Hand-over note, after the visit to the online camera brand.

They want a foldable camera quadcopter drone for people who film their walks and holidays. It sells only through web shops, 60,000 a year. Most returns on such goods are parcels that arrived with something bent, and propellers broken in the first week.

What they need:

- Take-off mass 249 g with everything fitted, because the rules for owners change at 250 g.
- 20 minutes of hovering on a 7.4 V pack, drawing 37 W.
- The owner changes the pack without tools, cannot put it in the wrong way up, and charges it by USB-C.
- Folded, no more than 170 × 160 × 100 mm with propellers and all accessories on. The carrying case is already chosen.
- It unfolds by hand, and nothing may fold back in flight.
- The picture stays level and steady while the craft banks up to 25°. The view goes from 25° above the horizon to straight down.
- Live video to a phone, and satellite positioning for hold and return.
- Obstacle sensing all the way round. The owner can take that unit off without tools, since some countries will fly without it.
- The owner can stop the rotors and switch off even if the controller has hung.
- A broken propeller blade can be changed at home.
- It survives a 1 m drop in its mailing box, and hard landings on pavement.
- Dry weather only.

Our side is the usual for this trade: a toolroom, plastic and rubber moulding, die casting, stamping, turning and milling, spring winding, printing and painting, board assembly, and regular suppliers of motors, cells, radio modules, cameras, bearings and fasteners.

# The design

**Lift before shape**

I start with the mass, because it decides everything else. My first sum is: battery 77 g, shells and screws 53, boards and modules 22, arms with hinges and legs 35, motors 39, propellers 10, gimbal and camera 26, obstacle turret 15. That makes about 277 g against the specified 249 g. I keep 249 g as the target and size the lift for 277 g, or 2.72 N.

Rotor diameter sets the flight time. Four 120 mm propellers sweep 0.045 m², and the ideal hovering power is 2.72^1.5 / √(2 × 1.2 × 0.045) = 13.6 W. That leaves believable losses within 37 W, of which about 3 W is electronics. With 90 mm propellers the rotors' share grows by a third, to about 48 W in all. Two 1,800 mAh cells in series hold 7.4 × 1.8 = 13.3 Wh, so the small propellers would stop after 17 minutes. At 37 W, 20 minutes take 12.3 Wh, 93% of the pack. That leaves 7% on an estimated load for landing and ageing, so it isn't shown to be enough.

Each rotor hovers at 0.68 N, at an estimated 9,000 rpm. At 15,000 rpm thrust grows by (15/9)² to 1.9 N, 2.8 times the craft's weight in all. Hovering asks about 5 mN m of each motor. The 1503 outrunner is rated at 8 and peaks at 13. Full speed asks 13 to 14, at or over that peak, so the speed must be capped there, and top thrust needs a test.

**Arms that pass over each other**

The motors stand 243 mm apart on the diagonal. The front propellers then pass the nose by about 3 mm. That takes arms of 79 mm in front and 72.5 mm behind, on hinges only 78 mm apart along the body. If all four folded at one height they would collide. Arms short enough to lie end to end would put the rotors into the hull. So I stack them: the front arms' undersides are 32.7 mm above the ground and the rear ones' 10.5 mm, and each arm folds 116° along the flank, the rear under the front.

A rigid front leg would hit the rear shoulder on the way, since the shoulder's top is at about 28 mm. The front legs therefore fold inward under their arms, and a snap catch holds them down. The rear stands on two short feet under the hull.

Each arm turns on a 3 mm steel pin. Held only in its 3.8 mm deep hole in the hull, the pin would react the rotor's 1.9 N × 79 mm = 150 N mm with some 60 N. Steadied in the upper shell as well, about 15 mm higher, it sees 10 N. The two shells can differ by 0.2 mm in hinge spacing, so the upper hole has room and four crush ribs.

A pin and a stop alone would let the arm rattle or fold. A sprung acetal cam round the pin has ramps that rise 1.05 mm in 30°. The arm meets its stop 6° before the ramp's foot, so it is always pressed home. The spring of 0.8 mm wire gives about 8.3 N/mm × 2.15 mm = 18 N, hence 18 × 1.05 / 0.524 = 36 N mm. The motor's reaction is at most 13 N mm.

For a hard landing I take 25 g, or 17 N on each of four feet. In a front arm's root, a channel 9 wide and 8 deep, that gives about 36 MPa. The pin's ends then take 17 × 85 / 15 = 96 N, and more if one leg lands first, for which the root and the hinge bosses must still be worked out. I choose 30% glass-filled nylon for its strength and because it is much stiffer than PC-ABS. Carbon tubes would need separate hinge and motor pieces; a moulded channel includes both, with room for wires, lamp and antenna.

The blades are separate and swing on posts in the hub, so they fold in the case and can give way in a knock. At 15,000 rpm a 0.9 g blade pulls with about 68 N, which is 11 MPa across its eye. Two M1.6 screws release a pair.

**A steady picture close to the ground**

Bank and tilt need two driven axes. Servos with gears would add backlash to every correction, so I use two direct-drive 1103 gimbal motors with 4 mN m peak. The camera hangs nearly balanced: 20 g lying 1 mm off the roll axis asks only 0.2 mN m. A 3 g steel weight offsets the pitch motor. Two bearings in that motor carry one side of the camera, and a 2 × 5 × 2.3 mm bearing the other.

The gimbal hangs on four hollow silicone dampers of an estimated 0.6 N/mm each. Under 24 g that gives √(2400 / 0.024) / 2π = 50 Hz, a third of the hovering speed of 150 Hz, so about an eighth of the shake gets through. The flat cables run outside the motors in loops.

**Seeing all round**

Fixed sensors on four sides would be lighter, but leave gaps between narrow beams. One laser module on a turning head sees all the way round, though only at its own level. A 6 mm gear motor turns it through 17 and 35 teeth, with 8 mN m at the head, against well under 1 mN m to accelerate it. Slip rings would allow endless turning; a flat cable wound round the spindle has no rubbing contacts, and ±185° covers the circle. Two catches and an 8-way plug make the turret removable.

**Filling and closing the body**

The pack slides in from the tail. Its mass behind the rotors' centre offsets most of the gimbal's ahead of it. A key off its centre line lets it in only one way up, and a tongue in its lid latches it. The flight board lies on a tray over the pack. The satellite antenna sits behind the turret with only plastic above it. The compass is on a tongue of the gimbal board in the nose, 48 mm ahead of the flight board and its currents. The video radio lies above the vented belly cover, and its antennas are in the front arms. Arm wires pass round the hinge pin and have a loop in the hull for the 9 mm that folding takes.

The power button cuts the four motor drivers by wire. Held for about 10 s, it drops the supply latch whatever the controller does.

At 60,000 a year nearly every plastic piece is injection moulded. Shells are ABS with 1.1 mm walls, and yoke, legs and lower damper plate are PC-ABS. Gears and cams are acetal, and lenses polycarbonate. Walls draft about 0.7°, and notches where core meets cavity lean 3.5°. The shells part along a stepped seam that opens both hinge levels. The camera window is die-cut film, the dampers are pressed silicone, and the hinge springs are coiled. Motors, bearings, cells, modules and screws are bought.

Assembly goes upward from the hull: tray, flight board, hinge pins, wired arms, cams and springs, then the finished gimbal. The belly cover, nose and button follow, then the upper shell with six screws from below. Turret, propellers and battery go on last. Changing an arm means opening the shell and soldering five wires, and for a front arm also unplugging its antenna in the belly, a workshop job.

**What the brief gets**

- Mass 249 g: missed, at an estimated 277 g, and 262 g without the turret. Smaller cells would cost flight time. Taking all 28 g out of the cells' 64 g leaves 13.3 × 36 / 64 = 7.5 Wh, which lasts 14 minutes at the 34 × (249 / 277)^1.5 + 3 = 32 W of a 249 g craft. Before release the buyer has to say which he wants: that, or 20 minutes under the rules for heavier craft.
- 20 minutes at 7.4 V and 37 W: to be tested, also with an aged pack; a shortfall needs larger cells.
- Folded size: met with the blades tucked in by hand, 154 × 142 × 88 mm against 170 × 160 × 100. The arms alone are 94 mm wide; the loose rear blades make the rest.
- Arms stay open: met for the motors' reaction, 36 against 13 N mm. Crash loads and the legs' catch are to be tested. Unfolding by hand: met, 25 × 1.05 / 0.524 = 50 N mm at the cam's crest, or 0.7 N at the motor plus friction.
- Level to 25° of bank: met, ±30°. View: met in a hover, 30° up to 90° down; missed at 25° nose-down, which leaves 5° up, and at 25° nose-up, which leaves 65° down. The pitch range must grow, unless the buyer says that a hover is enough. Steadiness: to be tested.
- Video and positioning: fitted; range and reception are to be tested.
- All-round sensing, removable: met in a hover, in one level plane, ±180° in use. The plane tilts with the craft and a sweep takes a second, so a safe flying speed has to be worked out; its range is to be tested.
- Pack change, one way up, USB-C: met by a thumb latch, a 1.3 mm key against 0.35 mm of play, and a socket in the pack.
- Stop with a hung controller: provided in the wiring, to be tested. The front blades turn 40 mm from the button's middle, so a guard or a safer place for it must be found.
- Blade change at home: met, with two M1.6 screws and a cross-head driver.
- Boxed drop and hard landing: to be tested. With the camera tilted down, a hard landing is missed: the camera strikes the pavement.
- Dry weather: met; vents and motors are unsealed.

One weakness stays. With the camera tilted down on the ground, its corner comes within about 0.6 mm of a flat floor, and touches it if the camera is also rolled a few degrees. The controller must level it before landing, and long grass will still touch it. A hard landing may come before it is level, and at 25 g the gimbal sinks 5.9 N / 2.4 N/mm = 2.5 mm on its dampers. The legs and feet as drawn are too short, and must be longer before release, by a length to be worked out for a camera both tilted and rolled; the folded height has 12 mm to spare for it, but the mass has nothing.

design.py (build123d, millimetres) builds the pieces and their assembly, and ends with product, the parts list, where each made piece names the folder of its shop programs. Part 1 of 4:

FILE: design.py
"""Folding camera quadcopter. The nose points to -y, the craft's left side is +x, and it stands on z = 0."""

import functools
import math
from collections import namedtuple

from build123d import *


WALL = 1.1
DRAFT = 0.7
SHUT_OFF = 3.5  # degrees that a notch's edges lean where the mould's halves shut on each other
GATE_ROOM = 0.6  # kept free beside a trimmed gate
CORNER_R, HULL_CORNER_R, ROOT_R = 0.5, 0.6, 0.3  # inside corners between walls, those of the lower hull, and at the roots of ribs and bosses
SEAM_GAP = 0.15
BOSS_D, PILOT_D, CLEAR_D, WELL_D = 3.6, 1.35, 1.9, 3.6  # for 1.7 mm tapping screws
SMALL_BOSS_D, SMALL_PILOT_D, SMALL_CLEAR_D, SMALL_WELL_D = 3.2, 1.1, 1.6, 3  # for 1.4 mm tapping screws

# Body. A tier is a height and the left half of the plan there, as corners (x, y, radius).
FRONT_SEAM_Z, REAR_SEAM_Z = 45.7, 20.6
SEAM_STEP = (-15, -11)
HULL_FLOOR_Z, TAIL_Y, TAIL_TOP = 6.3, 61, (54, 48)
SHOULDER_RIM = [(21.6, 17), (22.4, 22.5, 5), (38.3, 31.8, 2.5), (38.3, 46.5, 4), (19, 60.3)]
UPPER_TIERS = [
    (REAR_SEAM_Z, [(31.8, -92), (34.6, -44, 60), (34.6, -25, 2.5), (22.6, -13, 9), (22.6, TAIL_Y, 3)]),
    (TAIL_TOP[1], [(30.9, -92), (34, -44, 60), (34, -25.6, 2.5), (22, -13.6, 9), (21.8, TAIL_TOP[0], 3)]),
    (55, [(29.6, -92), (33.3, -44, 60), (33.4, -33, 2), (19, -22.5, 9), (16.5, 52, 3)]),
    (60.5, [(26, -92), (31.2, -44, 60), (31.8, -37.5, 2), (16.8, -28, 9), (13, 50.5, 3)]),
]
HULL_TIERS = [
    (HULL_FLOOR_Z, [(19, -40, 2), (19.3, 58, 3)]),
    (8.5, [(21.7, -41.6, 2), (22.3, 60.6, 3)]),
    (REAR_SEAM_Z, [(22.1, -41.8, 2), (22.6, TAIL_Y, 3)]),
    (FRONT_SEAM_Z + 1, [(22.5, -42.2, 2), (23, 61.5, 3)]),
]
CHIN_TIERS = [
    (23, [(20, -40.5), (20.5, -39), (20.5, -37, 1.5), (19, -35)]),
    (31.5, [(26.5, -60), (26.5, -46), (24.5, -34, 2), (19, -28)]),
    (36.3, [(31.4, -72), (32.2, -44), (32, -28, 2.5), (19, -22)]),
    (FRONT_SEAM_Z + 1, [(32, -72.2), (34.2, -44), (34.2, -25.6, 2.5), (19, -12)]),
]
SHOULDER_TIERS = [
    (REAR_SEAM_Z, SHOULDER_RIM),
    (28, [(21.4, 17), (22.2, 22.9, 5), (37.9, 32.2, 2.5), (37.9, 43.5, 4), (19, 58)]),
    (39, [(21.1, 17), (21.9, 23.4, 5), (36.7, 32.8, 2.5), (36.7, 41, 4), (19, 55)]),
]
HAUNCH_TIERS = [
    (7.4, [(19.4, 17.5), (20.2, 23.2, 5), (36.5, 33, 2.5), (36.5, 45.8, 4), (18, 58.5)]),
    (11.5, [(21.2, 17), (22, 22.9, 5), (37.8, 32.1, 2.5), (37.8, 46.2, 4), (19, 59.7)]),
    (REAR_SEAM_Z, SHOULDER_RIM),
]
# Deck rows: y, then the heights of the crown, the crease, the wing's root and the wing's edge.
CREASE_X, WING_X, WING_EDGE_X = 19.6, 23, 37
DECK_ROWS = [(-95, 47.4, 47, 46.8, 46.5), (-81, 53.3, 52.8, 52.6, 52.3), (-70, 56.9, 56, 55.7, 55.3), (-58, 58.5, 57.2, 56.3, 56.3),
             (-44, 58.9, 57.6, 56.1, 57.4), (-28, 58.6, 57.2, 55.7, 58.4), (-10, 58, 55.7, 54.5, 57), (12, 57, 54.2, 53, 54),
             (32, 55.2, 52.3, 51.2, 51), (46, 52.2, 49.8, 48.9, 48.3), (66, 45.8, 44.2, 43.4, 42.4)]
SHOULDER_TOP_Z, SHOULDER_BLEND, SHOULDER_ROUND, FLANK_BLEND = 28.4, [(16, 29.5), (66, 38)], 1.2, 0.9
SCOOP_TIERS = [(54.7, [(13.4, -92), (13.4, -65.3, 4)]), (60.4, [(19.6, -92), (19.6, -58.5, 8)])]
TAIL_BOSS_AT, TAIL_BOSS_R, TAIL_BOSS_Y = (15.2, 46.6), 6, (33, 58.5)
DISC_AT, DISC_D, DISC_Z = (15.6, 35.3), 10.4, 55.2
DECK_LAND, DECK_LAND_HEIGHT = [(11.5, 25.5), (11.7, 25.5), (12.4, 34), (14.5, 38), (14.5, 56), (11.5, 56)], 0.35
SLOT_Y, SLOT_LENGTH, SLOT_WIDTH = 32.7, 19, 2.8
LOUVRE_X, LOUVRE = (2, 4.7, 7.4), [(0, 24.4, 0.4), (2, 25.6, 0.4), (0.9, 30, 0.35), (0.1, 30, 0.35)]
GILL_Y, GILL_X, GILL_Z, GILL_LENGTH, GILL_DEPTH = (13.3, 18.5, 23.7), 19, 49.4, 3, 0.8
BUTTON_Y, BUTTON_D, BUTTON_TOP_Z = -44, 12.6, 58.8
BUTTON_SEAT_Z, BUTTON_FLANGE, BUTTON_FREE, BUTTON_TRAVEL, BUTTON_PIN = 56.4, 0.9, 0.3, 0.25, (4.75, 1.5)

# Nose band: corners of its facets, and the lamp in each corner facet, seen from the front.
NOSE_SEAM_Y = -70.4
NOSE_SEAM = [(5, -80.2, 40), (22, -78.3, 12), (30.4, NOSE_SEAM_Y, 2)]
NOSE_TIP, NOSE_BROW, NOSE_TEMPLE = (19.4, -87.1, 48.5), (20.3, -84, 51.8), (30.7, -74.7, 52.9)
NOSE_LIP, NOSE_JAW, NOSE_HINGE = (20, -84, 39), (23.8, -77.8, 35.4), (31.5, -70, 37)
NOSE_CHEEK, NOSE_ROUND = [(32.2, -70, 46), (31.9, -75, 46), (31.2, -70, 55)], 5
NOSE_EAR_Z = (48.7, 50.2)
LAMP_WINDOW = [(20.8, 41.4, 0.6), (24.4, 38.9, 2), (28.5, 40, 0.6), (29, 47, 0.6), (22.6, 47.2, 2), (20.8, 46, 0.6)]
LAMP_AT, LAMP_PANE = (25, -74.6, 42.7), 0.3
BAY_X, BAY_Y, THROAT_X = 22.8, -42.6, 16

# Screws that close the body: place, then the height at which the hull's tower meets the boss.
SPIGOT, SPIGOT_SOCKET, SEAM_TABS = 1.2, 3.8, (-3, 15)  # the upper shell's bosses enter the towers, and tabs line up its flanks
FRONT_TOWER, MID_TOWER, REAR_TOWER = ((26.3, -64.5), NOSE_EAR_Z[0]), ((15.6, -30.5), FRONT_SEAM_Z - SPIGOT), ((24.6, 51.5), REAR_SEAM_Z - SPIGOT)
TOWERS, TOWER_FLOOR = (FRONT_TOWER, MID_TOWER, REAR_TOWER), 1.1
FOOT_AT, FOOT_Z = (13, 52.5), 1

# Arms. An arm's origin is on its hinge, level with its underside; x runs to the motor.
Arm = namedtuple("Arm", "hinge heading fold length root ramp rise tongue lamp screws")
ARM_FOLD = 116
FRONT_ARM = Arm((27, -34.5, 32.7), -30.8, ARM_FOLD, 79, 4.7, (11, 15.5), (17, 20), 15, 41.5, (24, 57))
REAR_ARM = Arm((29, 43.5, 10.5), 32, -ARM_FOLD, 72.5, 1.8, (18.5, 22.5), (18.5, 24), 13.5, 41.5, (29, 51.5))
ARM_WIDTH, ARM_DEPTH, ROOT_DEPTH, ARM_WALL, ARM_CHAMFER = 9, 13.3, 8, 1.2, 0.9
BARREL_D, POD_D, POD_HEIGHT, MOTOR_SEAT_Z = 10.4, 20.6, 9.7, 7
POD_WEB, POD_SCREW = 1.8, 6.3
ARM_LAMP_SIZE, ARM_LAMP_CORNER, COVER_WALL, COVER_PLAY, COVER_SEAT_Z = (8.6, 4.5), 1, 1.2, 0.15, 1.4
LAMP_BOARD_SIZE, LAMP_PAD, ARM_LENS_BACK = (14, 4.2, 0.8), (-5.4, 0.9), 2.2
HINGE_PIN, HINGE_PIN_DOWN, HINGE_BOSS_D = (3, 18), 3.8, 5.2  # ISO 2338
HINGE_PRESS, HINGE_BORE, HINGE_SEAT = 2.96, 3.06, 3.35  # the pin's holes in hull, arm and upper shell
CRUSH_RIB, CRUSH_CRESTS = 0.6, 3.02  # diameter of the ribs in the upper shell's hole, and across their crests
ARM_BOSS_D, KEEL_END, BOSS_WEBS = 5.4, 15, (48, 105)
CAM_D, CAM_PLATE, CAM_LOBE, CAM_LIFT, CAM_KEY, CAM_SPIGOT = 8, 0.8, 1.05, 0.85, (2, 5.3), (5.3, 0.5)
CAM_RAMP, ARM_CREST = 30, 5  # degrees of a lobe's ramp, and half those of the flat on the arm's lobe
CAM_HEIGHT = CAM_PLATE + CAM_LOBE
SPRING_D, SPRING_WIRE, SPRING_LENGTH, SPRING_FREE, SPRING_COILS = 7.4, 0.8, 4.85, 7, 1.5
LEG_TOP, LEG_TIP, LEG_OUT = (4, 8.4), (2.4, 6.4), 5.6
LEG_PIVOT, LEG_KNUCKLE, LEG_PIN = (0.5, 3.1), (4, 4), (1.5, 8)  # ISO 8751
LEG_SPRING, LEG_SPRING_ROOT, LEG_SPRING_END, LEG_SPRING_SWING = (7.4, 8.6), 4.8, 1.2, 4  # radii, x of the root, y of the tip, degrees
LEG_PIP, LEG_PIP_SLOPE, LEG_PRELOAD, HEEL_NOSE, HEEL_TOP, LEG_POST = (6.7, 2), 40, 0.06, 7.1, 3.3, (3.8, 3.3)

# Rotors
BELL_D, BELL_Z, MOTOR_SHAFT_D = 19, (3.5, 10.3), 2
MOTOR_BASE, MOTOR_PCD, MOTOR_BEARING = (17.6, 2.2), 12, (2, 5, 2.5)  # 1503 outrunner, three M2 on a 12 mm circle
BLADE_PIVOT, BLADE_ROOT, BLADE_PLAY, HUB_POST_D, HUB_PLATE = 6.5, (7, 2), 0.125, 3.7, 1.2
# Blade stations: distance from the pivot, chord, pitch angle, thickness, sweep, height.
BLADE_STATIONS = [(2.3, 4.8, 0, 1.8, 0, 1), (7, 8.5, 11, 1.7, -0.3, 1.3), (15, 14, 18, 1.45, -1, 1.7), (26, 15, 14, 1.3, -1.2, 1.9),
                  (38, 12.5, 10.5, 1.15, -0.8, 2), (48, 8.5, 8.5, 1.05, -0.8, 2.1), (53.5, 4.5, 8, 1, -1.6, 2.1)]
BLADE_SWING = [-86, 116]
# The aerofoil: shares of the chord from the nose, with the share of the thickness there
AEROFOIL, BLADE_EDGE = [(0.02, 0.4), (0.1, 0.8), (0.3, 1), (0.55, 0.95), (0.8, 0.8), (0.93, 0.58)], 0.3
ROTOR_ANGLES = (85, 20, 110, 70)
TUCKED = {FRONT_ARM: (60, 104, -70), REAR_ARM: (45, 100, -75)}  # angles of the hub and its two blades when packed

# Gimbal. The camera's and the yoke's origin is where roll and pitch axes cross.
GIMBAL_AT = (0, -69.5, 18)
DRUM_R, CAMERA_X, DRUM_SEAM_X, CAMERA_REACH = 9.2, 17.8, 13.2, 16
CAMERA_ROOT, CAMERA_FACE, WINDOW_SIZE, LENS_X = (25.6, 18, 1.5), (21.6, 14.4, 2.4), (19.8, 12.6, 0.5), -3.7
WINDOW_CORNER = 1.7
CAMERA_SCREWS, MODULE_BOARD = [(-10.8, 4.1), (5.3, -4.1)], 0.8
YOKE_X, YOKE_BACK, YOKE_HEIGHT, HUB_CAP_D, HUB_CAP_X, HUB_CAP_CHAMFER = (18.3, 20.7), (19, 21.7), 11.6, 9.4, (20.3, 22.2), 0.3
GIMBAL_MOTOR_D, GIMBAL_MOTOR_LENGTH, GIMBAL_BOSS, GIMBAL_BEARING = 14, 7, (8.4, 4, 1.6), (3, 6, 2)  # 1103 hollow-shaft motor
GIMBAL_HOLES, GIMBAL_BORE, GIMBAL_WEB, GIMBAL_BEARING_Z = 3, 2.2, 1.1, (1.7, 4.1)
PIVOT_BEARING, PIVOT_X, PIVOT_FLOAT = (2, 5, 2.3), 0.6 - CAMERA_X, 0.1  # 682ZZ, with room at each side since the pitch motor locates the camera
PITCH_RANGE, STOP_LUG, STOP_LUG_ANGLE, STOP_DEPTH = [-35, 100], (7.3, 8.9), 12, 1.2  # the lug's radii and width
FLEX_WINDOW, FLEX_GROOVE, WEIGHT_X, WEIGHT_SIZE = (-1, -3.5), (-11.5, 5, 0.6), -14, (10, 10, 3.8)
HANGER_Y = GIMBAL_AT[1] + YOKE_BACK[1] + GIMBAL_MOTOR_LENGTH
HANGER_THICK = 1.7
DAMPERS, DAMPER_BALL, DAMPER_NECK, DAMPER_WALL, DAMPER_COLLAR = [(13.5, -71), (13.5, -51)], (7.4, 3), 5.4, 0.5, 0.5
LOWER_PLATE_Z, UPPER_PLATE_Z, PLATE = 38.3, 44.5, 1.2
PLATE_SCREWS = [(26.3, -57), (26.3, -48.5)]
GIMBAL_BOARD, GIMBAL_BOARD_Z, GIMBAL_BOARD_SCREWS = (17, -66, -39.5, 0.8), 48.6, [(14, -62.5), (14, -43)]
COMPASS_TONGUE, COMPASS_Y, SOCKET_TAB = (5, -78), -74.5, (6.6, -33.6)  # half width and end of the board's two tongues
SWITCH_SIZE = (4, 3, 1.4, 2)

# Turret
TURRET_Y, TURRET_SEAT_Z, TURRET_TOP_Z = -9, 55.3, 70
WELL_PLAY = 0.25  # round the turret's foot, and the radius in the well's corners
BASE_FOOT = [(14.7, -27.7, 14), (14.5, 12, 3)]
BASE_TIERS = [(TURRET_SEAT_Z, BASE_FOOT), (58.2, [(14.6, -27.6, 14), (14.4, 11.9, 3)]), (64.5, [(12.2, -25.2, 11.4), (11.4, 9.8, 2.5)])]
NECK_TIERS = [(63, [(11.5, -24.4, 10.8), (10.8, 8.5, 8)]), (TURRET_TOP_Z, [(9.8, -22.8, 9.2), (9.4, 5.8, 8)])]
CATCH_Y, CATCH_SLIT, CATCH_BARB, CATCH_RIBS = (-14.6, -3.6), 1, 0.5, (59.9, 61.5, 63.1)
CATCH_ROOT_Z = 63.4
TURRET_SCREWS = [(0, -21), (8.2, 6.2), (-8.2, 6.2)]
HEAD_Z, HEAD_SIZE, HEAD_FRONT, HEAD_BACK = 79.4, (24, 18, 4.5), 11, 12.3
EAR_SIZE, EAR_DROP, EAR_FRONT, EAR_BACK = (31, 12, 1.2), 1, 5.5, 8
RECEIVER_AT, RECEIVER_D, RECEIVER_RIM, EMITTER_AT, EMITTER_D = (4, 1), 13.2, 1.2, (-6.3, -0.4), 4.2
HEAD_SCREWS = [(-7.5, 4.5), (7.5, -4.5)]
GEAR_MODULE, PINION_TEETH, WHEEL_TEETH, GEAR_Z = 0.4, 17, 35, (62.6, 65)
PINION_Y = TURRET_Y + GEAR_MODULE * (PINION_TEETH + WHEEL_TEETH) / 2
SPINDLE_D, SPINDLE_FLATS, SPINDLE_TIP_D, SPINDLE_FOOT_D = 6, 4.8, 4, 3
SPINDLE_NOTCH_Z = HEAD_Z - HEAD_SIZE[1] / 2
GEAR_MOTOR, GEAR_MOTOR_Z, MOTOR_CUP_D, MOTOR_CUP_Z, POT_SIZE = (6, 17), 62.2, 8.2, (42.7, 61), (11, 2.2)
TURRET_BOARD, TURRET_PLUG_AT, TURRET_PLUG, WELL_FLOOR_Z = (11.4, -24.5, 9, 0.8), (8.3, 0), (4, 8, 2), 53.8  # 2 x 4 pins at 2 mm
TURRET_BOARD_TOP = TURRET_SEAT_Z + WALL + TURRET_BOARD[3]
SPINDLE_Z = (TURRET_SEAT_Z, TURRET_SEAT_Z + WALL, TURRET_BOARD_TOP + POT_SIZE[1] + 0.15, 74.5)  # foot, thrust face, shoulder and end
TURRET_RANGE, STOP_RING, STOP_RADII, STOP_WIDTH = 185, (8.3, 10.3, 1.4), (5.5, 7), 15  # the peg's and the tab's radii and degrees
RING_SWING = TURRET_RANGE - 180 + STOP_WIDTH
COIL_Z, COIL_RADII, COIL_TURNS, COIL_SOCKET = 61, (3.2, 5.6), 3, (-6, -18.6)  # the laser's flat cable

# Inside
BATTERY_X, BATTERY_Y, BATTERY_Z, BATTERY_WALL, BATTERY_PLAY = 17.3, (-19.5, 60.6), (14.3, 36), 1, 0.25
CELL_SIZE, CELL_Y = (31, 66, 8.5), -11.5
PACK_BOARD_Y, CONTACT_Z, CONTACT_PITCH = -14, 32.6, 2.5
BATTERY_GATE_X = -8.5  # case and lid are gated on the pack's front, beside the contacts
LATCH_X, LATCH_ROOT_Y, LATCH_THICK, LATCH_BARB, LATCH_SWING = 10, 44, 1.3, (55.5, 0.9), 5
GRIP_X, GRIP_END, GRIP_RIBS, BATTERY_KEY = 12.5, 66.6, (1, 3, 5), ((7, 8.6), (-18, -4), 1.3)
TRAY_END_Y, TRAY_FRONT_SCREW, TRAY_REAR_SCREW = 51.5, ((11, -24), 16), ((21.7, 33), 21)
TRAY_ARCHES = [(-7, 9), (12, 28), (38, 47)]
MAIN_BOARD, MAIN_BOARD_Z, MAIN_BOARD_SCREWS = (17.5, -26, 49, 1), 39.6, [(14.3, -16.5), (14.3, 45.5)]
CONTACT_Y = -23
GPS_Y, GPS_Z, GPS_SCREW_X, GPS_PATCH = 26, 46.6, 12.5, (18, 4)
BELLY_X, BELLY_Y, BELLY_Z, BELLY_SCREWS = 18.2, (-24.5, 46.5), 3.8, [(15, -20.5), (15, 42.5)]
HATCH, RAIL_X = (12.8, -18, 43), 15
VIDEO_BOARD, VIDEO_Z, VIDEO_SCREWS = (12, -16, 28, 1), 9, [(9.5, -13.5), (9.5, 25.5)]
FLOW_Y, FLOW_SIZE = 36, 8
ANTENNA_SIZE, ANTENNA_AT, ANTENNA_SOCKET = (46, 7, 0.2), (43, 6.5), (7.1, -10)  # along a front arm's wall, and on the video module

# Wiring: where the leads meet the boards, for the left side
PHASE_PADS = {FRONT_ARM: [(15.4, y) for y in (-11.5, -9, -6.5)], REAR_ARM: [(15.4, y) for y in (30.5, 33, 35.5)]}
LAMP_PADS = {FRONT_ARM: [(15.4, y) for y in (-4, -2.2)], REAR_ARM: [(15.4, y) for y in (38, 39.8)]}
MAIN_SOCKETS = {"gimbal": (11.2, -22.3), "video": (-11.2, -22.3), "gps": (0, 45)}
GIMBAL_SOCKETS = {"main": (0, -37.2), "roll": (8.4, -42.8), "pitch": (-8.4, -42.8), "camera": (-7, -62.6)}
TURRET_MOTOR_PADS, SOCKET_HEIGHT = [(-8, 2.4), (-8, 0.4)], 6.3  # a JST SH plug stands this high in its socket
NOSE_LAMP_PADS = [(15, -57.5), (15, -55.5)]
PHASE_WIRE, LAMP_WIRE, COAX = 0.8, 0.5, 0.8
WIRE_LANE, WIRE_HEIGHTS, SLEEVE_X = 2.45, (6.05, 6.6, 7.3, 8.2, 9.1), (33, 40)
BARREL_LANE, BARREL_LEVELS = 3.2, (1.5, 2.05, 2.75, 3.6, 4.45, 5.4)  # two lamp wires, three phases and the antenna's lead

FORWARD = Plane.XZ  # sections seen from the front; heights on it run toward the nose


# Shapes that many pieces use


def both(half):
    """Points or a half outline, with the mirror image across x = 0."""
    return [*half, *((-x, *rest) for x, *rest in reversed(half) if x)]


def rect(x0, x1, y0, y1, *radius):
    return [(x1, y0, *radius), (x1, y1, *radius), (x0, y1, *radius), (x0, y0, *radius)]


def centred(width, height, *radius, at=(0, 0)):
    return rect(at[0] - width / 2, at[0] + width / 2, at[1] - height / 2, at[1] + height / 2, *radius)


def polar(radius, angle, at=(0, 0)):
    return at[0] + radius * math.cos(math.radians(angle)), at[1] + radius * math.sin(math.radians(angle))


def outline(corners, inset=0):
    """A face through corners (x, y) or (x, y, radius), its sides moved inward by inset."""
    points = [Vector(c[0], c[1]) for c in corners]
    sense = math.copysign(1, sum(a.cross(b).Z for a, b in zip(points, points[1:] + points[:1])))
    bends = []
    for k, corner in enumerate(corners):
        into, out = (points[k] - points[k - 1]).normalized(), (points[(k + 1) % len(points)] - points[k]).normalized()
        turn = math.atan2(into.cross(out).Z, into.dot(out))
        tip = points[k] + Vector(0, 0, sense).cross(into + out) * (inset / (1 + into.dot(out)))
        if len(corner) < 3:
            bends.append([tip])
            continue
        radius = max(corner[2] - inset * sense * math.copysign(1, turn), 0.2)
        reach = radius * math.tan(abs(turn) / 2)
        bends.append([tip - into * reach, tip + (out - into).normalized() * (radius / math.cos(turn / 2) - radius), tip + out * reach])
    edges = []
    for bend, following in zip(bends, bends[1:] + bends[:1]):
        if len(bend) == 3:
            edges.append(Edge.make_three_point_arc(*bend))
        edges.append(Edge.make_line(bend[-1], following[0]))
    return Face(Wire(edges))


def lofted(sections, plane=Plane.XY):
    """A ruled loft through (height, face) sections."""
    return Solid.make_loft([plane.offset(height) * face.outer_wire() for height, face in sections], ruled=True)


def tiered(tiers, wall=0, lift=0):
    """A solid through symmetric plans; with wall and lift, the room inside it."""
    return lofted([(z + lift, outline(both(plan), wall)) for z, plan in tiers])


def pad(corners, start, end, draft=0, inset=0, plane=Plane.XY):
    """An extrusion of the outline from start to end, narrowing by its draft; a negative draft widens it."""
    if not draft:
        return Solid.extrude(plane.offset(start) * outline(corners, inset), plane.z_dir * (end - start))
    lean = abs(end - start) * math.tan(math.radians(draft))
    return lofted([(start, outline(corners, inset)), (end, outline(corners, inset + lean))], plane)


def block(x, y, z):
    return pad(rect(*x, *y), *z)


def turned(profile, at=(0, 0), plane=Plane.XY):
    """A revolve of (radius, height) corners about the plane's normal through at."""
    return plane * Pos(*at) * Solid.revolve(Plane.XZ * outline(profile), 360, Axis.Z)


def post(at, d, tip, root, draft=DRAFT, plane=Plane.XY):
    """A round boss or core that is d across at its tip and grows toward its root."""
    return turned([(0, tip), (d / 2, tip), (d / 2 + abs(root - tip) * math.tan(math.radians(draft)), root), (0, root)], at, plane)


def rod(at, d, start, end, plane=Plane.XY):
    return post(at, d, start, end, 0, plane)


def bore(at, d, mouth, floor, plane=Plane.XY, lead=0.3, draft=0):
    """A hole with a lead-in chamfer at its mouth; with draft, it is d across at half its depth."""
    taper = abs(floor - mouth) / 2 * math.tan(math.radians(draft))
    return turned([(0, mouth), (d / 2 + taper + lead, mouth), (d / 2 + taper, mouth + math.copysign(lead, floor - mouth)), (d / 2 - taper, floor), (0, floor)], at, plane)


def pilot(at, mouth, floor, d=PILOT_D, plane=Plane.XY):
    """The cored hole for a tapping screw."""
    return bore(at, d, mouth, floor, plane, 0.2, 0.55)


def sector(radii, start, end, z0, z1, plane=Plane.XY):
    """A piece of a ring, between two angles."""
    return plane * Rot(Z=start) * Solid.revolve(Plane.XZ * outline(rect(*radii, z0, z1)), end - start, Axis.Z)


def leaning(height):
    """How far the edge of a shut-off leans over its height."""
    return height * math.tan(math.radians(SHUT_OFF))


def sharp_edges(part, inside=True, least=25):
    """The inside or the outside corners of a part, along which its skin turns by least degrees or more."""
    normals, corners = {}, ShapeList()
    for face in part.faces():
        for edge in face.edges():
            normal = face.normal_at(edge @ 0.5)
            other = normals.setdefault(edge, normal)
            if other.get_angle(normal) >= least and (other.cross(normal).dot(edge % 0.5) > 0) == inside:
                corners.append(edge)
    return corners


def new_corners(builder):
    """The inside corners that the last feature has left."""
    last = set(builder.edges(Select.LAST))
    return sharp_edges(builder.part).filter_by(lambda edge: edge in last)


def mirrored(*shapes):
    return [*shapes, *(shape.mirror(Plane.YZ) for shape in shapes)]


def side_profile(corners, reach=150):
    """An outline in (y, z), drawn right across the body."""
    return pad(corners, -reach, reach, plane=Plane.YZ)


def arm_profile(corners, reach=60):
    """An outline in (x, z), drawn right across an arm."""
    return pad(corners, -reach, reach, plane=FORWARD)


# The body's skin


@functools.cache
def below_deck(wall=0):
    """All that lies under the crowned deck and its two wings."""
    sections = []
    for y, crown, crease, root, edge in DECK_ROWS:
        corners = both([(CREASE_X, y, crease - wall), (WING_X, y, root - wall), (WING_EDGE_X, y, edge - wall), (WING_EDGE_X, y, 0)])
        sections.append(Wire([Edge.make_three_point_arc(corners[-1], (0, y, crown - wall), corners[0]), *map(Edge.make_line, corners, corners[1:])]))
    return Solid.make_loft(sections)


def below_shoulders(wall=0):
    """All that lies under the shoulders' tops, which sweep up into the body's sides."""
    sections, top = [], SHOULDER_TOP_Z - wall
    for y, z in SHOULDER_BLEND:
        corners = both([(19.5 - wall, y, z - wall), (29 - wall, y, top + 0.15), (42, y, top - 0.3), (42, y, 0)])
        left, right = (Edge.make_bezier(corners[i], (side * (23.5 - wall), y, top + 0.3), corners[j]) for side, i, j in ((1, 0, 1), (-1, -2, -1)))
        sections.append(Wire([left, *map(Edge.make_line, corners[1:-2], corners[2:-1]), right, Edge.make_line(corners[-1], corners[0])]))
    return Solid.make_loft(sections, ruled=True)


def behind_tail(shift=0):
    """All that lies behind the sloping tail wall."""
    slope = (TAIL_TOP[0] - TAIL_Y) / (TAIL_TOP[1] - REAR_SEAM_Z)
    return side_profile([(TAIL_Y + shift + slope * (z - REAR_SEAM_Z), z) for z in (0, 70)] + [(120, 70), (120, 0)])


def tail_boss(wall=0):
    radius, (front, back) = TAIL_BOSS_R - wall, TAIL_BOSS_Y
    barrel = turned([(0, -front), (radius, -front), (radius, -back, 0.6), (0, -back)], TAIL_BOSS_AT, FORWARD)
    return barrel - behind_tail(-1.4 * wall) if wall else barrel


def between(first, second, share):
    """The tier that lies a share of the way from one tier to another."""
    mix = lambda a, b: a + (b - a) * share
    return mix(first[0], second[0]), [tuple(map(mix, *corners)) for corners in zip(first[1], second[1])]


def blended_flanks():
    """The upper tiers, with a blend where the flanks turn into their bevels."""
    foot, crease, *bevel = UPPER_TIERS
    low, high = (between(crease, tier, FLANK_BLEND / abs(tier[0] - crease[0])) for tier in (foot, bevel[0]))
    middle = between(crease, between(low, high, 0.5), 0.5)
    blend = Solid.make_loft([Plane.XY.offset(z) * outline(both(plan)).outer_wire() for z, plan in (low, middle, high)])
    return tiered([foot, low]) + blend + tiered([high, *bevel])


@functools.cache
def upper_skin(wall=0, radius=0):
    """The outside of the upper shell; with wall, the room inside it, whose square corners have the radius."""
    with BuildPart() as shoulders:
        add(tiered(SHOULDER_TIERS, wall, -0.6 * wall) & below_shoulders(wall))
        if radius or not wall:
            tops = shoulders.faces().filter_by(lambda face: face.normal_at().Z > 0.5 and abs(face.center().X) > 20)
            fillet([edge for edge in tops.edges() if sum(face.is_inside(edge.center()) for face in tops) == 1 and abs(edge.center().X) > 23.5 - wall], radius or SHOULDER_ROUND)
    with BuildPart() as barrel:
        add(tail_boss(wall))
        if radius:
            fillet(barrel.edges().sort_by(Axis.Y)[-1], radius)
    with BuildPart() as disc:
        add(post(DISC_AT, DISC_D - 2.4 * wall, DISC_Z - 1.3 * wall, 46, 6))
        if radius:
            fillet(disc.edges().sort_by(Axis.Z)[-1], radius)
    with BuildPart() as skin:
        add(tiered(UPPER_TIERS, wall, -0.6 * wall) if wall else blended_flanks())
        add(below_deck(wall), mode=Mode.INTERSECT)
        if radius:
            fillet(sharp_edges(skin.part, inside=False, least=60).filter_by(lambda edge: edge.center().Z > TAIL_TOP[1] and abs(edge.center().X) > WING_X), radius)
        add(tiered(SCOOP_TIERS, -0.6 * wall, -wall), mode=Mode.SUBTRACT)
        add(shoulders.part)
        add(mirrored(barrel.part))
        add(mirrored(disc.part))
    return skin.part


@functools.cache
def hull_skin(wall=0, radius=0):
    """The outside of the lower hull; with wall, the room inside it, whose corners have the radius."""
    def tub(tiers):
        body = tiered(tiers, wall, wall)
        return body.fillet(radius, sharp_edges(body, inside=False).filter_by_position(Axis.Z, 0, tiers[-1][0])) if radius else body

    with BuildPart() as skin:
        add(tub(CHIN_TIERS))
        if wall:
            add(pad(rect(-60, 60, -28.5, 0), 60, 20, 1), mode=Mode.SUBTRACT)
        add([tub(HULL_TIERS), tub(HAUNCH_TIERS)])
    return skin.part


def facet(a, b, c, wall=0):
    """The plane through three corners of the nose, facing outward and moved in by wall."""
    normal = (Vector(b) - Vector(a)).cross(Vector(c) - Vector(a)).normalized()
    normal *= math.copysign(1, normal.dot(Vector(a) - Vector(0, NOSE_SEAM_Y, FRONT_SEAM_Z)))
    return Plane(Vector(a) - normal * wall, z_dir=normal)


def behind_lamp_facet(wall):
    return facet(NOSE_TIP, NOSE_TEMPLE, NOSE_LIP, wall) * block((-60, 60), (-60, 60), (-60, 0))


@functools.cache
def nose_skin(wall=0):
    """The faceted nose; with wall, the room inside it."""
    middle, keel = lambda p: (0, *p[1:]), (NOSE_JAW[0], NOSE_HINGE[1], NOSE_JAW[2] - 0.2)
    facets = [(NOSE_TIP, middle(NOSE_TIP), NOSE_BROW), (NOSE_TIP, middle(NOSE_TIP), NOSE_LIP), (NOSE_LIP, middle(NOSE_LIP), NOSE_JAW),
              (NOSE_TIP, NOSE_BROW, NOSE_TEMPLE), (NOSE_TIP, NOSE_TEMPLE, NOSE_LIP), (NOSE_JAW, NOSE_HINGE, keel), (NOSE_JAW, middle(NOSE_JAW), keel),
              (NOSE_HINGE, *NOSE_CHEEK[:2]), NOSE_CHEEK]
    with BuildPart() as skin:
        add(block((0, 36), (-92, -66 + wall), (30, 62)))
        for corners in facets:
            split(bisect_by=facet(*corners, wall), keep=Keep.BOTTOM)
        if not wall:
            fillet(skin.edges().sort_by_distance((Vector(NOSE_TIP) + Vector(NOSE_BROW)) / 2)[0], NOSE_ROUND)
        mirror(about=Plane.YZ)
        add(below_deck(wall), mode=Mode.INTERSECT)
    return skin.part


def behind_nose(gap=0):
    """All that lies behind the nose band's seam."""
    return pad(both([*NOSE_SEAM, (120, NOSE_SEAM_Y), (120, 150)]), NOSE_EAR_Z[1] + 1, 120, inset=gap) + block((-119, 119), (NOSE_SEAM_Y + gap, 149), (-60, 119))


def above_seam():
    """All that lies above the stepped seam between the shells."""
    return side_profile([(-150, FRONT_SEAM_Z), (SEAM_STEP[0], FRONT_SEAM_Z), (SEAM_STEP[1], REAR_SEAM_Z), (150, REAR_SEAM_Z), (150, 150), (-150, 150)])


def root_z(arm):
    """Heights of the underside and the top of an arm's root."""
    return arm.hinge[2] + arm.root, arm.hinge[2] + arm.root + ROOT_DEPTH


def cam_heading(arm):
    return arm.heading + arm.fold / 2


def spring_z(arm):
    return root_z(arm)[1] + CAM_LOBE - CAM_LIFT + CAM_HEIGHT


def hinge_socket(arm, roof, room):
    """Keyed socket for the cam, with a boss that steadies the pin and four ribs that seat the spring. Bore and key slot open in funnels, and its root is filleted to the room's ceiling.
    The pin's hole has room for the 0.2 by which the two shells' hinge distances differ; the pin beds itself into four crush ribs there, and has no play."""
    mouth, seat, stop = root_z(arm)[1] + 0.3, spring_z(arm) + SPRING_LENGTH, spring_z(arm) + CAM_SPIGOT[1] + CAM_LIFT + 0.15
    shoulder, slot = root_z(arm)[0] - HINGE_PIN_DOWN + HINGE_PIN[1] + 0.3, centred(16, CAM_KEY[0] + 0.1)
    place = Pos(*arm.hinge[:2]) * Rot(Z=cam_heading(arm))
    with BuildPart() as socket:
        add(rod((0, 0), CAM_D + 5, mouth, roof) - place.inverse() * room)
        add(post((0, 0), CAM_D + 2.6, mouth, roof))
        fillet(new_corners(socket), CORNER_R)
        add([post((0, 0), CAM_D + 0.05, roof, mouth, 0.55), post((0, 0), CAM_D, mouth + 1.2, mouth, 25)], mode=Mode.SUBTRACT)
        add([pad(slot, seat, mouth, -0.55), pad(slot, mouth + 1, mouth, -35)], mode=Mode.SUBTRACT)
        add([Rot(Z=angle) * pad(centred(CAM_D + 1, 1.1), seat, roof, -DRAFT) for angle in (45, 135)])
        add(post((0, 0), HINGE_BOSS_D, stop, roof))
        add([post((0, 0), HINGE_SEAT, shoulder, stop, 0.55), post((0, 0), 1.8, seat + 3.5, stop)], mode=Mode.SUBTRACT)
        add([rod(polar((CRUSH_CRESTS + CRUSH_RIB) / 2, angle), CRUSH_RIB, stop, shoulder) for angle in range(45, 360, 90)])
        add(post((0, 0), HINGE_PIN[0] - 0.2, stop + 0.55, stop, 45), mode=Mode.SUBTRACT)
    return place * socket.part


def gills(grow=0):
    """Three pockets in each flank's bevel; with grow, the wall round them."""
    depth, half = GILL_DEPTH + grow, GILL_LENGTH / 2 + grow
    shafts = [pad(rect(GILL_X - grow - 0.03 * (y - GILL_Y[0]), 26, y - half, y + half), GILL_Z - grow, 60, -2) for y in GILL_Y]
    return mirrored(*(shaft - tiered(UPPER_TIERS, depth, -0.6 * depth) for shaft in shafts))


def turret_well(grow, start, end):
    return pad(both(BASE_FOOT), start, end, -1, -grow)


def make_upper_shell():
    with BuildPart() as shell:
        add(upper_skin())
        add(upper_skin(WALL, CORNER_R), mode=Mode.SUBTRACT)
        # Bosses and the turret's well hang from the roof
        bosses = [post(REAR_TOWER[0], BOSS_D, REAR_SEAM_Z, 36), post(FRONT_TOWER[0], BOSS_D, NOSE_EAR_Z[1], 60), post(MID_TOWER[0], BOSS_D, FRONT_SEAM_Z, 60), post((GPS_SCREW_X, GPS_Y), BOSS_D, GPS_Z, 60)]
        add(mirrored(*(boss & upper_skin(WALL / 2) for boss in bosses)))
        fillet(new_corners(shell), ROOT_R)
        add([feature & upper_skin(WALL / 2) for feature in (turret_well(WALL + WELL_PLAY, TURRET_SEAT_Z - WALL, 62), turret_well(WALL - 2, WELL_FLOOR_Z - WALL, 62),
                                                          post((0, BUTTON_Y), BUTTON_D + 2.6, BUTTON_SEAT_Z, 62))])
        fillet(new_corners(shell), ROOT_R)
        # Turret well with windows for the catches, the motor's cup and the socket, and the button's hole
        add([turret_well(WELL_PLAY, TURRET_SEAT_Z, 62), turret_well(-2, WELL_FLOOR_Z, 62)], mode=Mode.SUBTRACT)
        fillet(new_corners(shell), WELL_PLAY)
        add(pad(centred(3.6, 2 * GATE_ROOM, 0.5, at=(0, BASE_FOOT[1][1])), TURRET_SEAT_Z, 62, -1), mode=Mode.SUBTRACT)  # for the stub of the turret base's gate
        add(mirrored(block((BASE_FOOT[0][0] - 2.7, BASE_FOOT[0][0] + 0.05), (CATCH_Y[0] - 0.3, CATCH_Y[1] + 0.3), (50, 62))), mode=Mode.SUBTRACT)
        add([pad(centred(MOTOR_CUP_D + 1, MOTOR_CUP_D, 3, at=(-0.5, PINION_Y)), 50, 62, inset=-0.4), pad(centred(*TURRET_PLUG[:2], at=TURRET_PLUG_AT), 50, 62, inset=-0.4)], mode=Mode.SUBTRACT)
        add(bore((0, BUTTON_Y), BUTTON_D + 0.4, BUTTON_SEAT_Z, 62), mode=Mode.SUBTRACT)
        # A land beside each disc, the cooling slot, louvres, gills, the discs' dishes and the tail bosses' nozzles
        land = pad(DECK_LAND, 57, 45, -2) & below_deck(-DECK_LAND_HEIGHT) & tiered(UPPER_TIERS, 0.3)
        add(mirrored(land - upper_skin(WALL / 2)))
        add([wall & upper_skin(WALL / 2) for wall in gills(WALL + 0.1)])
        with BuildSketch(Plane.XY.offset(GILL_Z)):
            with Locations((0, SLOT_Y)):
                SlotOverall(SLOT_LENGTH, SLOT_WIDTH)
            add([outline([(side * (x + u), *rest) for u, *rest in LOUVRE][::side]) for x in LOUVRE_X for side in (1, -1)])
        extrude(amount=12, mode=Mode.SUBTRACT)
        add(gills(), mode=Mode.SUBTRACT)
        rim = turned([(DISC_D / 2 - 0.8, DISC_Z), (DISC_D / 2 + 0.4, DISC_Z - 0.6), (DISC_D / 2 + 0.4, DISC_Z + 0.1), (DISC_D / 2 - 0.8, DISC_Z + 0.1)], DISC_AT)
        add(mirrored(post(DISC_AT, DISC_D - 2.4, DISC_Z - 0.35, DISC_Z + 1, 20), rim), mode=Mode.SUBTRACT)
        add(mirrored(post(TAIL_BOSS_AT, 2 * TAIL_BOSS_R - 2.8, -50, -60, 1.5, FORWARD) & behind_tail(0.3)), mode=Mode.SUBTRACT)
        fillet(new_corners(shell), CORNER_R)
        # The hinges' sockets, and a rib from each front one to its screw's boss
        under_wing = below_deck(WALL - 0.05) + block((0, WING_X + 0.3), (-50, 0), (0, 70))
        hanging = [hinge_socket(FRONT_ARM, 60, under_wing), hinge_socket(REAR_ARM, 33, below_shoulders(WALL - 0.05)), hinge_rib(FRONT_ARM, MID_TOWER[0], FRONT_SEAM_Z + 3, 60, CAM_D / 2 + 0.6)]
        add(mirrored(*(feature & upper_skin(WALL / 2) for feature in hanging)))
        add(battery_door(BATTERY_Z[1] + BATTERY_PLAY, 10), mode=Mode.SUBTRACT)
        add(above_seam(), mode=Mode.INTERSECT)
        add(behind_nose(SEAM_GAP), mode=Mode.INTERSECT)
        add(mirrored(*(post(at, BOSS_D - 0.1, seat, seat + SPIGOT) for at, seat in (MID_TOWER, REAR_TOWER))))
        add(mirrored(pilot(FRONT_TOWER[0], NOSE_EAR_Z[1], NOSE_EAR_Z[1] + 4.4), pilot(*MID_TOWER, FRONT_SEAM_Z + 10), pilot(*REAR_TOWER, REAR_SEAM_Z + 6),
                     pilot((GPS_SCREW_X, GPS_Y), GPS_Z, GPS_Z + 6.2)), mode=Mode.SUBTRACT)
    return shell.part


def battery_door(closed, opening, play=BATTERY_PLAY, lean=DRAFT):
    """The battery's opening in the tail wall."""
    return pad(rect(-BATTERY_X - play, BATTERY_X + play, 53, 70), closed, opening, -lean)


def hull_notches():
    """The throat behind the camera, and the foot of the battery's door with the way for its key."""
    sill, top = HULL_FLOOR_Z + 1.3, 50
    throat = pad(both([(THROAT_X, sill, 5), (THROAT_X + leaning(top - sill), top)]), 38.5, top, plane=FORWARD) & pad(rect(-30, 30, BAY_Y, 0), 0, top, -SHUT_OFF)
    key = pad(rect(*BATTERY_KEY[0], 55, 65), BATTERY_Z[0] - BATTERY_KEY[2] - 0.3, 20, -SHUT_OFF, -0.35)
    return [throat, battery_door(BATTERY_Z[0] - 0.1, 30, 0.05, SHUT_OFF), key]


def arm_pocket(arm):
    """The room that a root sweeps; its two edges stop the arm open and folded."""
    at, sense, folded = arm.hinge[:2], math.copysign(90, arm.fold), arm.heading + arm.fold
    opened, shut = polar(ARM_WIDTH / 2, arm.heading - sense, at), polar(ARM_WIDTH / 2, folded + sense, at)
    corners = [polar(30, arm.heading, opened), opened, shut, polar(30, folded, shut), polar(40, cam_heading(arm), at)]
    floor = root_z(arm)[0] - 0.2
    return [pad(corners, floor, floor + 12, -DRAFT), post(at, BARREL_D + 0.6, floor, floor + 12)]


def hinge_rib(arm, end, edge, root, start=0, footed=False):
    """Leads the detent spring's force from the hinge to a screw's tower or a wall. A footed one stands on a flat floor at root, with its fillets."""
    reach = Vector(end) - Vector(arm.hinge[:2])
    if footed:
        rib = pad(both([(0.5, edge), (0.54, root, ROOT_R), (1, root), (1, root - 0.3)]), start, reach.length, plane=Plane.YZ)
    else:
        rib = pad(rect(start, reach.length, -0.5, 0.5), edge, root, -0.55)
    return Pos(*arm.hinge[:2]) * Rot(Z=math.degrees(math.atan2(reach.Y, reach.X))) * rib


def make_lower_hull():
    with BuildPart() as hull:
        add(hull_skin())
        add(hull_skin(WALL, HULL_CORNER_R), mode=Mode.SUBTRACT)
        add(above_seam(), mode=Mode.SUBTRACT)
        # Camera bay, the throat behind it, arm pockets, battery door and belly hatch
        add(pad(rect(-BAY_X, BAY_X, -100, BAY_Y, 1), 20, 50, -DRAFT), mode=Mode.SUBTRACT)
        add(mirrored(*arm_pocket(FRONT_ARM), *arm_pocket(REAR_ARM)), mode=Mode.SUBTRACT)
        add([*hull_notches(), pad(rect(-HATCH[0], HATCH[0], *HATCH[1:], 2), 0, 10)], mode=Mode.SUBTRACT)
        # Towers, posts, ribs and battery rails stand on the floor
        standing = [post(at, WELL_D + 2, top + rim, 0) for (at, top), rim in zip(TOWERS, (0, SPIGOT, SPIGOT))] + [post(at, BOSS_D, top, 0) for at, top in (TRAY_FRONT_SCREW, TRAY_REAR_SCREW)]
        standing += [post(at, BOSS_D, UPPER_PLATE_Z, 20) for at in PLATE_SCREWS] + [post(at, BOSS_D, BATTERY_Z[0] - 2, 0) for at in BELLY_SCREWS]
        standing += [post(arm.hinge[:2], HINGE_BOSS_D + 0.8, root_z(arm)[0], 0) for arm in (FRONT_ARM, REAR_ARM)]
        standing += [pad(rect(RAIL_X - 0.5, RAIL_X + 0.5, y0, y1), BATTERY_Z[0], 0, -DRAFT) for y0, y1 in ((BELLY_SCREWS[0][1] + 3.5, BELLY_SCREWS[1][1] - 3.5), (BELLY_SCREWS[1][1] + 3.5, 56))]
        standing += [hinge_rib(arm, tower[0], root_z(arm)[0] - 0.4, 0) for arm, tower in ((FRONT_ARM, MID_TOWER), (REAR_ARM, REAR_TOWER))]
        flank = HULL_TIERS[2][1][1][0] - WALL - 0.3
        standing += [pad(rect(flank - 0.9, 30, y - 0.5, y + 0.5), REAR_SEAM_Z, 0, -0.55) for y in SEAM_TABS]
        footing = hull_skin(WALL / 2) + block((-31, 31), (-69, 58), (FRONT_SEAM_Z - 1, 52)) + block((-30, 30), (30, 56), (REAR_SEAM_Z - 1, 25))
        add(mirrored(*(feature & footing for feature in standing)))
        fillet(new_corners(hull), ROOT_R)
        ribs = [hinge_rib(REAR_ARM, end, root_z(REAR_ARM)[0] - 0.4, HAUNCH_TIERS[0][0] + WALL, HINGE_BOSS_D / 2, footed=True) for end in ((40, REAR_ARM.hinge[1]), (22, 22))]
        tab = [(flank - 0.9, REAR_SEAM_Z), (flank, REAR_SEAM_Z), (flank, REAR_SEAM_Z + 0.4), (flank - 0.4, REAR_SEAM_Z + 1.6), (flank - 0.9, REAR_SEAM_Z + 1.6)]
        add(mirrored(*(rib & footing for rib in ribs), *(Pos(Y=y) * arm_profile(tab, 0.5) for y in SEAM_TABS)))
        # Under the hull: a boss for each front hinge pin, and two hollow feet
        pin_floor = [root_z(arm)[0] - HINGE_PIN_DOWN for arm in (FRONT_ARM, REAR_ARM)]
        add(mirrored(post(FRONT_ARM.hinge[:2], HINGE_BOSS_D, pin_floor[0] - WALL, pin_floor[0] + 2, 3), post(FOOT_AT, 4.4, FOOT_Z, HULL_FLOOR_Z + 0.5, 6)))
        holes = [bore(arm.hinge[:2], HINGE_PRESS, root_z(arm)[0], floor) for arm, floor in zip((FRONT_ARM, REAR_ARM), pin_floor)]
        holes += [pilot(at, top, top - 5.5) for at, top in (TRAY_FRONT_SCREW, TRAY_REAR_SCREW, *((at, UPPER_PLATE_Z) for at in PLATE_SCREWS))]
        holes += [pilot(at, HULL_FLOOR_Z, HULL_FLOOR_Z + 5) for at in BELLY_SCREWS] + [post(FOOT_AT, 2.2, FOOT_Z + WALL, HULL_FLOOR_Z + 2, 3)]
        holes += [post(at, WELL_D, top - TOWER_FLOOR, 0) + rod(at, CLEAR_D, top - 2, top + 1) for at, top in TOWERS]
        holes += [bore(at, SPIGOT_SOCKET, seat + SPIGOT, seat, lead=0.25) for at, seat in (MID_TOWER, REAR_TOWER)]
        add(mirrored(*holes), mode=Mode.SUBTRACT)
        add(behind_nose(SEAM_GAP), mode=Mode.INTERSECT)
    return hull.part


def lamp_prism(inset=0, draft=0):
    return pad(LAMP_WINDOW, 70, 90, draft, inset, FORWARD)


def nose_mouth():
    """The notch under the nose's lip, over the camera."""
    return pad(rect(-NOSE_TIP[0] + 1, NOSE_TIP[0] - 1, 30, NOSE_LIP[2] + 0.6), -NOSE_LIP[1] - 1.2, 60, -SHUT_OFF, plane=FORWARD)

def make_nose_band():
    (x, y), (low, high) = FRONT_TOWER[0], NOSE_EAR_Z
    with BuildPart() as nose:
        add(nose_skin())
        add(nose_skin(WALL), mode=Mode.SUBTRACT)
        add(behind_nose(), mode=Mode.SUBTRACT)
        add(nose_mouth(), mode=Mode.SUBTRACT)
        # Two ears that the front screws clamp between the shells
        ear = pad(rect(x - 2.6, x + 2.6, low, high), -y, 86, -0.6, plane=FORWARD) & (nose_skin(WALL / 2) + block((0, 30), (-70, y), (45, 53)))
        add(mirrored(ear, rod((x, y), 5.2, low, high)))
        add(mirrored(rod((x, y), CLEAR_D + 0.1, 45, 52), lamp_prism(0, 1)), mode=Mode.SUBTRACT)
    return nose.part


def lamp_lens():
    x, y, z = LAMP_AT
    with BuildPart() as lens:
        add(lamp_prism(0.08, 1) & behind_lamp_facet(0))
        add(lamp_prism(0.55, 1) & behind_lamp_facet(-LAMP_PANE))
        add(lamp_prism(-0.6, 1) & nose_skin(WALL + 0.03) & block((LAMP_WINDOW[0][0] + 0.4, 40), (-90, -60), (0, 60)))
        add(behind_lamp_facet(2 * WALL), mode=Mode.SUBTRACT)
        add(post((x, z), 5, -y + 1, 85, 1, FORWARD) & behind_lamp_facet(WALL))  # the lamp's socket
        add(rod((x, z), 3.06, 70, 90, FORWARD), mode=Mode.SUBTRACT)
        add(post((x, z), 4, -y + 1, 70, 1, FORWARD), mode=Mode.SUBTRACT)
    return lens.part


def make_left_lamp_lens():
    return lamp_lens()


def make_right_lamp_lens():
    return mirror(lamp_lens(), Plane.YZ)


def make_power_button():
    """Rests on the switch with its flange free of the seat, so that the shell never holds the switch down. Its origin is on its axis, on the floor."""
    flange = BUTTON_SEAT_Z - BUTTON_FREE
    radius, under, switch = BUTTON_D / 2, BUTTON_TOP_Z - 1.3, GIMBAL_BOARD_Z + GIMBAL_BOARD[3] + SWITCH_SIZE[3]
    with BuildPart() as button:
        with BuildSketch(Plane.XZ):
            add(outline([(0, BUTTON_TOP_Z), (radius, BUTTON_TOP_Z, 0.4), (radius, flange), (radius + BUTTON_FLANGE, flange), (radius + BUTTON_FLANGE, flange - BUTTON_FLANGE),
                         (radius - 1, flange - BUTTON_FLANGE), (radius - 1.1, under), (1.1, under), (0.95, switch), (0, switch)]))
        revolve(axis=Axis.Z)
        add(mirrored(post((BUTTON_PIN[0], 0), BUTTON_PIN[1], UPPER_PLATE_Z - 0.5, under + 0.2, 0.55)))  # guide pins, which stand it up while the shell goes on
        with BuildSketch(Plane.XY.offset(BUTTON_TOP_Z)):
            Circle(3.9)
            Circle(3.3, mode=Mode.SUBTRACT)
            with Locations((0, 3)):
                Rectangle(3, 3, mode=Mode.SUBTRACT)
                Rectangle(0.6, 4.4)
        extrude(amount=-0.2, mode=Mode.SUBTRACT)
    return button.part


def make_belly_cover():
    """Vented pan under the hatch, with the video board's posts and the downward camera's pocket."""
    floor, seat = BELLY_Z + WALL, HULL_FLOOR_Z - 1
    plan = rect(-BELLY_X, BELLY_X, *BELLY_Y, 3.5)
    with BuildPart() as cover:
        add(pad(plan, HULL_FLOOR_Z, BELLY_Z, 6))
        add(pad(plan, HULL_FLOOR_Z, floor, 6, WALL), mode=Mode.SUBTRACT)
        add(mirrored(*(rod(at, WELL_D + 2, floor - 0.5, HULL_FLOOR_Z) for at in BELLY_SCREWS)))
        fillet(sharp_edges(cover.part), CORNER_R)
        add(mirrored(*(post(at, SMALL_BOSS_D, VIDEO_Z, floor - 0.5) for at in VIDEO_SCREWS)))
        fillet(new_corners(cover), ROOT_R)
        add(pad(centred(FLOW_SIZE + 2.7, FLOW_SIZE + 2.7, 1, at=(0, FLOW_Y)), floor - 0.5, floor + 2.5))
        fillet(new_corners(cover), ROOT_R)
        add(pad(centred(FLOW_SIZE + 0.2, FLOW_SIZE + 0.2, at=(0, FLOW_Y)), floor, floor + 3), mode=Mode.SUBTRACT)
        add(bore((0, FLOW_Y), 4.4, BELLY_Z, floor + 1, lead=0.6), mode=Mode.SUBTRACT)
        add(mirrored(*(rod(at, WELL_D, 0, seat) + rod(at, CLEAR_D, 0, 8) for at in BELLY_SCREWS), *(pilot(at, VIDEO_Z, floor, SMALL_PILOT_D) for at in VIDEO_SCREWS)), mode=Mode.SUBTRACT)
        with BuildSketch():
            with Locations((0, 6)):
                with GridLocations(4, 6.5, 6, 5):
                    SlotOverall(4.4, 1.5, rotation=90)
        extrude(amount=8, mode=Mode.SUBTRACT)
    return cover.part


def tray_skin(wall=0):
    """The battery tunnel's outside; with wall, the room inside it. Its roof's edges are round, and its open end leans."""
    x, top = BATTERY_X + BATTERY_PLAY + WALL, BATTERY_Z[1] + BATTERY_PLAY + WALL
    with BuildPart() as skin:
        add(pad(rect(-x, x, BATTERY_Y[0] - 0.1 - WALL, BATTERY_Y[1]), top - wall, 10, -DRAFT, wall))
        fillet(skin.edges().filter_by(lambda edge: edge.center().Z > top / 2 and edge.center().Y < TRAY_END_Y), CORNER_R + WALL - wall)
        if not wall:
            add(side_profile([(TRAY_END_Y, top), (TRAY_END_Y + leaning(top), 0), (70, 0), (70, top)]), mode=Mode.SUBTRACT)
    return skin.part


def tray_rim():
    """All that lies under the tunnel's rim, which steps down to the front ears."""
    (_, front), (_, rear) = TRAY_FRONT_SCREW, TRAY_REAR_SCREW
    return side_profile([(-150, front), (-14, front), (-10, rear), (150, rear), (150, -50), (-150, -50)])


def contact_notch():
    """Passes the contacts, and leaves room for the stubs of the pack's gates."""
    return pad(rect(BATTERY_GATE_X - 2, 2 - BATTERY_GATE_X, -30, -13), CONTACT_Z - 3, 45, -SHUT_OFF)


def tray_arches():
    top, foot = BATTERY_Z[1] + BATTERY_PLAY - 2.5, 15
    return [side_profile([(y0, foot), (y0 + leaning(top - foot), top, 2), (y1 - leaning(top - foot), top, 2), (y1, foot)]) for y0, y1 in TRAY_ARCHES]


def make_battery_tray():
    """Tunnel over the battery, which carries the flight board."""
    roof = BATTERY_Z[1] + BATTERY_PLAY
    ((fx, fy), fz), ((rx, ry), rz) = TRAY_FRONT_SCREW, TRAY_REAR_SCREW
    with BuildPart() as tray:
        add(tray_skin())
        add(mirrored(pad([(fx + 2.4, -19), (fx - 2.4, -19), (fx - 2.4, fy - 2.4, 2), (fx + 2.4, fy - 2.4, 2)], fz, fz + WALL),
                     pad([(BATTERY_X, ry + 2.4), (BATTERY_X, ry - 2.4), (rx + 2.2, ry - 2.4, 2), (rx + 2.2, ry + 2.4, 2)], rz, rz + WALL)))
        add([tray_skin(WALL), tray_rim()], mode=Mode.SUBTRACT)
        add(mirrored(*(post(at, SMALL_BOSS_D, MAIN_BOARD_Z, roof + 0.5) for at in MAIN_BOARD_SCREWS), post((RAIL_X, 15), 2.4, MAIN_BOARD_Z, roof + 0.5)))
        fillet(new_corners(tray), ROOT_R)
        add(mirrored(*(pilot(at, MAIN_BOARD_Z, roof - 1, SMALL_PILOT_D) for at in MAIN_BOARD_SCREWS), rod((fx, fy), CLEAR_D, 0, 30), rod((rx, ry), CLEAR_D, 0, 30)), mode=Mode.SUBTRACT)
        add(contact_notch(), mode=Mode.SUBTRACT)
        add(tray_arches(), mode=Mode.SUBTRACT)
        with BuildSketch(Plane.XY.offset(roof - 1)):
            with Locations((0, 18)):
                with GridLocations(0, 19, 1, 3):
                    RectangleRounded(22, 14, 3)
        extrude(amount=4, mode=Mode.SUBTRACT)
    return tray.part


def battery_plan():
    return both([(BATTERY_X, BATTERY_Y[0], 2), (BATTERY_X, BATTERY_Y[1], 2), (GRIP_X, GRIP_END, 2)])


def grip_ribs(face, way, places):
    return [pad(centred(2 * LATCH_X - 2, 1.2, 0.5, at=(0, GRIP_END - back)), face, face + way * 0.8, 10) for back in places]


def battery_notches():
    """For the contacts, the USB-C socket and the latch."""
    rim = BATTERY_Z[1] - BATTERY_WALL
    notches = [(rect(-6.2, 6.2, BATTERY_Y[0] - 2, BATTERY_Y[0] + 2), CONTACT_Z - 2.3), (rect(BATTERY_X - 2, BATTERY_X + 2, PACK_BOARD_Y - 3.5, PACK_BOARD_Y + 0.1), rim - 10),
               (rect(-LATCH_X - 0.5, LATCH_X + 0.5, GRIP_END - 2, GRIP_END + 2), rim - 2.4)]
    return [pad(plan, sill, rim + 1, -SHUT_OFF) for plan, sill in notches]


def make_battery_case():
    """Drawer for two pouch cells, with slots for their protection board."""
    rim, floor = BATTERY_Z[1] - BATTERY_WALL, BATTERY_Z[0] + BATTERY_WALL
    with BuildPart() as case:
        add(pad(battery_plan(), rim, BATTERY_Z[0], DRAFT))
        add(pad(battery_plan(), rim, floor, DRAFT, BATTERY_WALL), mode=Mode.SUBTRACT)
        fillet(new_corners(case), CORNER_R)
        ribs = [(PACK_BOARD_Y - 1.15, PACK_BOARD_Y - 0.25, 22), (PACK_BOARD_Y + 1.25, PACK_BOARD_Y + 2.15, 30), (CELL_Y + CELL_SIZE[1] + 0.4, CELL_Y + CELL_SIZE[1] + 1.3, 30)]
        add(mirrored(*(pad(rect(BATTERY_X - 3, BATTERY_X - 0.7, y0, y1), top, floor - 0.3, -0.55) for y0, y1, top in ribs)))
        fillet(new_corners(case), BATTERY_WALL / 4)
        add(battery_notches(), mode=Mode.SUBTRACT)
        # Ribs for the finger under the grip, and a key that lets the pack into its door only one way up
        add(grip_ribs(BATTERY_Z[0], -1, GRIP_RIBS[:2]))
        add(pad(rect(*BATTERY_KEY[0], *BATTERY_KEY[1], 0.6), BATTERY_Z[0], BATTERY_Z[0] - BATTERY_KEY[2], 3))
    return case.part


def make_battery_lid():
    """Welded onto the case; its tongue latches behind the tail wall, and the thumb that pinches the grip presses it free."""
    top, (catch, barb), end = BATTERY_Z[1], LATCH_BARB, GRIP_END
    with BuildPart() as lid:
        add(pad(battery_plan(), top - BATTERY_WALL, top))
        add(mirrored(block((BATTERY_X - 2.05, BATTERY_X - 1.1), (CELL_Y + 2, BATTERY_Y[1] - 4), (top - 2.1, top - 0.5))))
        add(block((-LATCH_X, LATCH_X), (LATCH_ROOT_Y - 3, end), (top - LATCH_THICK, top)))
        add(mirrored(block((LATCH_X, LATCH_X + 1), (LATCH_ROOT_Y, end + 1), (top - 3, top + 1))), mode=Mode.SUBTRACT)
        add(side_profile([(catch - 3, top), (catch - 0.5, top + barb), (catch, top + barb), (catch, top)], LATCH_X - 1))
        add(grip_ribs(top, 1, GRIP_RIBS))
    return lid.part


# Arms and rotors


def arm_beam(arm, wall=0):
    """The chamfered beam, which rises from the root's height to its full depth; with wall, the channel inside it."""
    half = lambda z: ARM_WIDTH / 2 - wall - (z - arm.root) * math.tan(math.radians(DRAFT))
    low, sections = arm.root + ROOT_DEPTH, []
    for x, top in ((2 * wall, low), (arm.rise[0] + 0.4 * wall, low), (arm.rise[1] + 0.4 * wall, ARM_DEPTH), (arm.length - 4, ARM_DEPTH)):
        top, chamfer = top - wall, ARM_CHAMFER - 0.5 * wall
        sections.append((x, outline(both([(half(-2), -2), (half(top - chamfer), top - chamfer), (half(top) - 0.8 * chamfer, top)]))))
    return lofted(sections, Plane.YZ)


def under_arm(arm, lift=0):
    """All that lies under the arm's stepped underside."""
    shift = lift * math.tan(math.atan2(arm.root, arm.ramp[1] - arm.ramp[0]) / 2)
    return arm_profile([(-60, arm.root + lift), (arm.ramp[0] + shift, arm.root + lift), (arm.ramp[1] + shift, lift), (160, lift), (160, -60), (-60, -60)])
